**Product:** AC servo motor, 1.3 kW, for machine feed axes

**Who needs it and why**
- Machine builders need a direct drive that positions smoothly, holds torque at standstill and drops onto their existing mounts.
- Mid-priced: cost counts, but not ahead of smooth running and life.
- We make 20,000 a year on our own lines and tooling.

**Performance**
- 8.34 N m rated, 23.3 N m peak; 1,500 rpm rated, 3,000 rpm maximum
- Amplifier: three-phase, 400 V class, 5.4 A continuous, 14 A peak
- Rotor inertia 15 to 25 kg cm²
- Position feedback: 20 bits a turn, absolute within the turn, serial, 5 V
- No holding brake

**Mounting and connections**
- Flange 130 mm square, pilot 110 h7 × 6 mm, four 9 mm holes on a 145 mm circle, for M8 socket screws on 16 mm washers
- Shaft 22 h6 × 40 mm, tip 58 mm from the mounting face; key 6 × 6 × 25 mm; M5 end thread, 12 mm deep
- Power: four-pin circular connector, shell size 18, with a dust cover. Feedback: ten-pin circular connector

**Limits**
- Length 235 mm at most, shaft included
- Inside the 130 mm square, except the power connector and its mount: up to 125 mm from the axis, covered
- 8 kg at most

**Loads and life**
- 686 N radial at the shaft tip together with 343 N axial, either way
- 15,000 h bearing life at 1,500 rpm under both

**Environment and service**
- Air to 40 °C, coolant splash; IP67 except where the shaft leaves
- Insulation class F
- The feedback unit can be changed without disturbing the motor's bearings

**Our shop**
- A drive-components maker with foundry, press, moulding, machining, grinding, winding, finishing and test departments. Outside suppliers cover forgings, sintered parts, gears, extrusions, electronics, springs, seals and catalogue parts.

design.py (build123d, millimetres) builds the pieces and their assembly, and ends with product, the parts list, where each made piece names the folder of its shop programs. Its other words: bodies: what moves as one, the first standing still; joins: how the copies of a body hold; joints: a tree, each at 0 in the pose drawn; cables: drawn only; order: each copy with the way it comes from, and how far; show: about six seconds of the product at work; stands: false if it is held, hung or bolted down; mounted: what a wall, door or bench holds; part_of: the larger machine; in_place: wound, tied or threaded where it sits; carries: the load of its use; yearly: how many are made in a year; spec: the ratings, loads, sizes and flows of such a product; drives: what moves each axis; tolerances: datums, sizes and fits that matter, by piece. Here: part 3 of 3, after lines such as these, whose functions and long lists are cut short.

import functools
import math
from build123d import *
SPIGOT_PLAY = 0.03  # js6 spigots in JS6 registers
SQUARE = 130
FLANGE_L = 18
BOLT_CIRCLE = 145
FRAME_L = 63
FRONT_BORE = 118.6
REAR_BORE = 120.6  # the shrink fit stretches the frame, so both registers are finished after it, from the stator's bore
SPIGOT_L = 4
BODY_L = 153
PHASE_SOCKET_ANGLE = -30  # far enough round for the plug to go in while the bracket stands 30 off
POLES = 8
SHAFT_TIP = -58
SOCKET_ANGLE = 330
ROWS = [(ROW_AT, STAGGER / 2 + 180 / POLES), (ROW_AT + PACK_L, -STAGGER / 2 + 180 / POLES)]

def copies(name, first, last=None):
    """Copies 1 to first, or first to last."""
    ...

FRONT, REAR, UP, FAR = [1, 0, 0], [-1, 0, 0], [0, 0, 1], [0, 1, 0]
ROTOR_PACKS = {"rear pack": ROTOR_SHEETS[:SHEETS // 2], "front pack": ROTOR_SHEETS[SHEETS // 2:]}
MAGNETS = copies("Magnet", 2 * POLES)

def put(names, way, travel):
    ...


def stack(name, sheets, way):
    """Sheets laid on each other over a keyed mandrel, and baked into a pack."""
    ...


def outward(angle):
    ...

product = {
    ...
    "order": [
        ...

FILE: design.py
        {"group": "bracket", "steps": [
            {"put": ["Rear bracket-1"]},
            put(["Rear bearing inner-1", "Rear bearing outer-1"], FRONT, 40),
            put("Bearing retainer-1", FRONT, 25),
            put(copies("Retainer screw", 4), FRONT, 35),  # crosswise to 1.2 N m: the retainer bears on the outer ring alone
            put("Power gasket-1", UP, 10),
            put("Power receptacle-1", UP, 25),  # it comes wired: the plug and the earth terminal go down the pedestal into the open bracket
            put(copies("Small washer", 5, 8), UP, 25),
            put(copies("Power receptacle screw", 4), UP, 35),  # by torque, until the gasket is a fifth thinner
            put("Earth terminal-1", FRONT, 35),
            put("Lock washer-1", FRONT, 35),
            put("Earth screw-1", FRONT, 40),
            put("Rear O-ring-1", FRONT, 10)]},
        put("Phase plug-1", outward(PHASE_SOCKET_ANGLE + 90), 10),
        put("@bracket", REAR, 30),
        put(copies("Frame washer", 5, 8), REAR, 30),
        put(copies("Frame screw", 5, 8), REAR, 30),
        {"group": "rotor", "steps": [
            {"put": ["Shaft-1"]},
            *[step for name, sheets in ROTOR_PACKS.items() for step in (stack(name, sheets, FRONT), put(f"@{name}", FRONT, 145))],
            put("Balance ring-1", REAR, 50),
            put("Balance ring-2", FRONT, 90),
            *[put(MAGNETS[row * POLES + k], outward(a + k * 360 / POLES), 15) for row, (_, a) in enumerate(ROWS) for k in range(POLES)],
            *[{"put": [band], "in_place": "wound"} for band in copies("Magnet band", 2)],
            put(["Front bearing inner-1", "Front bearing outer-1"], FRONT, 85)]},
        put("@rotor", FRONT, 125),  # on a guide; a sleeve through the bracket's neck backs the rear bearing's inner ring
        put("Circlip-1", REAR, 30),
        {"group": "flange", "steps": [
            {"put": ["Front flange-1"]},
            put("Wave washer-1", REAR, 30),
            put("Front O-ring-1", REAR, 10)]},
        put("@flange", FRONT, 90),
        put(copies("Frame washer", 4), FRONT, 20),
        put(copies("Frame screw", 4), FRONT, 35),
        {"group": "encoder", "steps": [
            {"put": ["Encoder hub-1"]},
            put(["Encoder bearing inner-1", "Encoder bearing outer-1"], FRONT, 20),
            put("Bearing spacer-1", FRONT, 20),
            put("Encoder wave washer-1", FRONT, 20),
            put(["Encoder bearing inner-2", "Encoder bearing outer-2"], FRONT, 20),
            put("Encoder housing-1", FRONT, 20),
            put("Encoder spring-1", FRONT, 10),
            put(copies("Spring screw", 2), FRONT, 15),
            {"group": "detector", "steps": [{"put": ["Detector board-1"]}, put("Photo array-1", REAR, 5), put("Pin strip-1", REAR, 5)]},
            put("@detector", REAR, 10),
            put(copies("Detector screw", 2), REAR, 20),
            put("Code disc-1", REAR, 15),
            put("Dust ring-1", REAR, 20),
            put("Emitter-1", REAR, 10),
            {"group": "board", "steps": [{"put": ["Main board-1"]}, put("Board socket-1", REAR, 5)]},
            put("@board", REAR, 10),
            put(copies("Small washer", 9, 11), REAR, 10),
            put(copies("Board screw", 3), REAR, 25)]},
        put("@encoder", REAR, 25),
        put("Lock washer-2", REAR, 15),
        put("Centre screw-1", REAR, 35),  # to 1 N m: more would stretch the hub on its taper
        put(copies("Spring screw", 3, 4), REAR, 40),
        put("Harness plug-1", outward(SOCKET_ANGLE), 8),
        put("Cover gasket-1", REAR, 25),
        {"group": "cover", "steps": [
            {"put": ["Encoder cover-1"]},
            put("Encoder gasket-1", FAR, 10),
            put("Encoder receptacle-1", FAR, 15),
            put(copies("Encoder receptacle screw", 4), FAR, 25)]},
        put("@cover", REAR, 25),
        put(copies("Small washer", 4), REAR, 25),
        put(copies("Cover screw", 4), REAR, 35),
        put("Key-1", [0, -1, 0], 10),
        put("Rating label-1", UP, 10),
        put("Dust cap-1", UP, 25),
    ],
    "show": [{"move": {"shaft": 90}, "seconds": 0.8}, {"move": {"shaft": 180}, "seconds": 0.8}, {"move": {"shaft": 1080}, "seconds": 2.4}, {"move": {"shaft": 0}, "seconds": 2}],
    "tolerances": {
        "Frame": {"features": [{"at": [FRONT_BORE / 2, 0, SPIGOT_L - 1], "size": "JS6"}, {"at": [REAR_BORE / 2, 0, FRAME_L - SPIGOT_L + 1], "size": "JS6"}]},
        "Front flange": {"features": [{"at": [(FRONT_BORE - SPIGOT_PLAY) / 2, 0, FLANGE_L + SPIGOT_L / 2], "size": "js6"}]},
        "Rear bracket": {"features": [{"at": [(REAR_BORE - SPIGOT_PLAY) / 2, 0, -SPIGOT_L / 2], "size": "js6"}]},
    },
    "carries": [{"on": ["Shaft-1"], "newtons": 686}],
    "stands": False,
    "mounted": ["Front flange-1"],
    "part_of": "machine feed axis",
    "spec": {
        "size": [BODY_L - SHAFT_TIP, SQUARE, None],
        "grams": 7100,
        "volts": 400,
        "watts": 1300,
        "mates": [["Front flange-1", f"PCD {BOLT_CIRCLE}"]],
        "loads": [{"on": "Shaft-1", "newtons": 343, "way": REAR, "at": [-SHAFT_TIP, 0, SQUARE / 2]}, {"joint": "shaft", "newton_metres": 23.3}],
    },
}
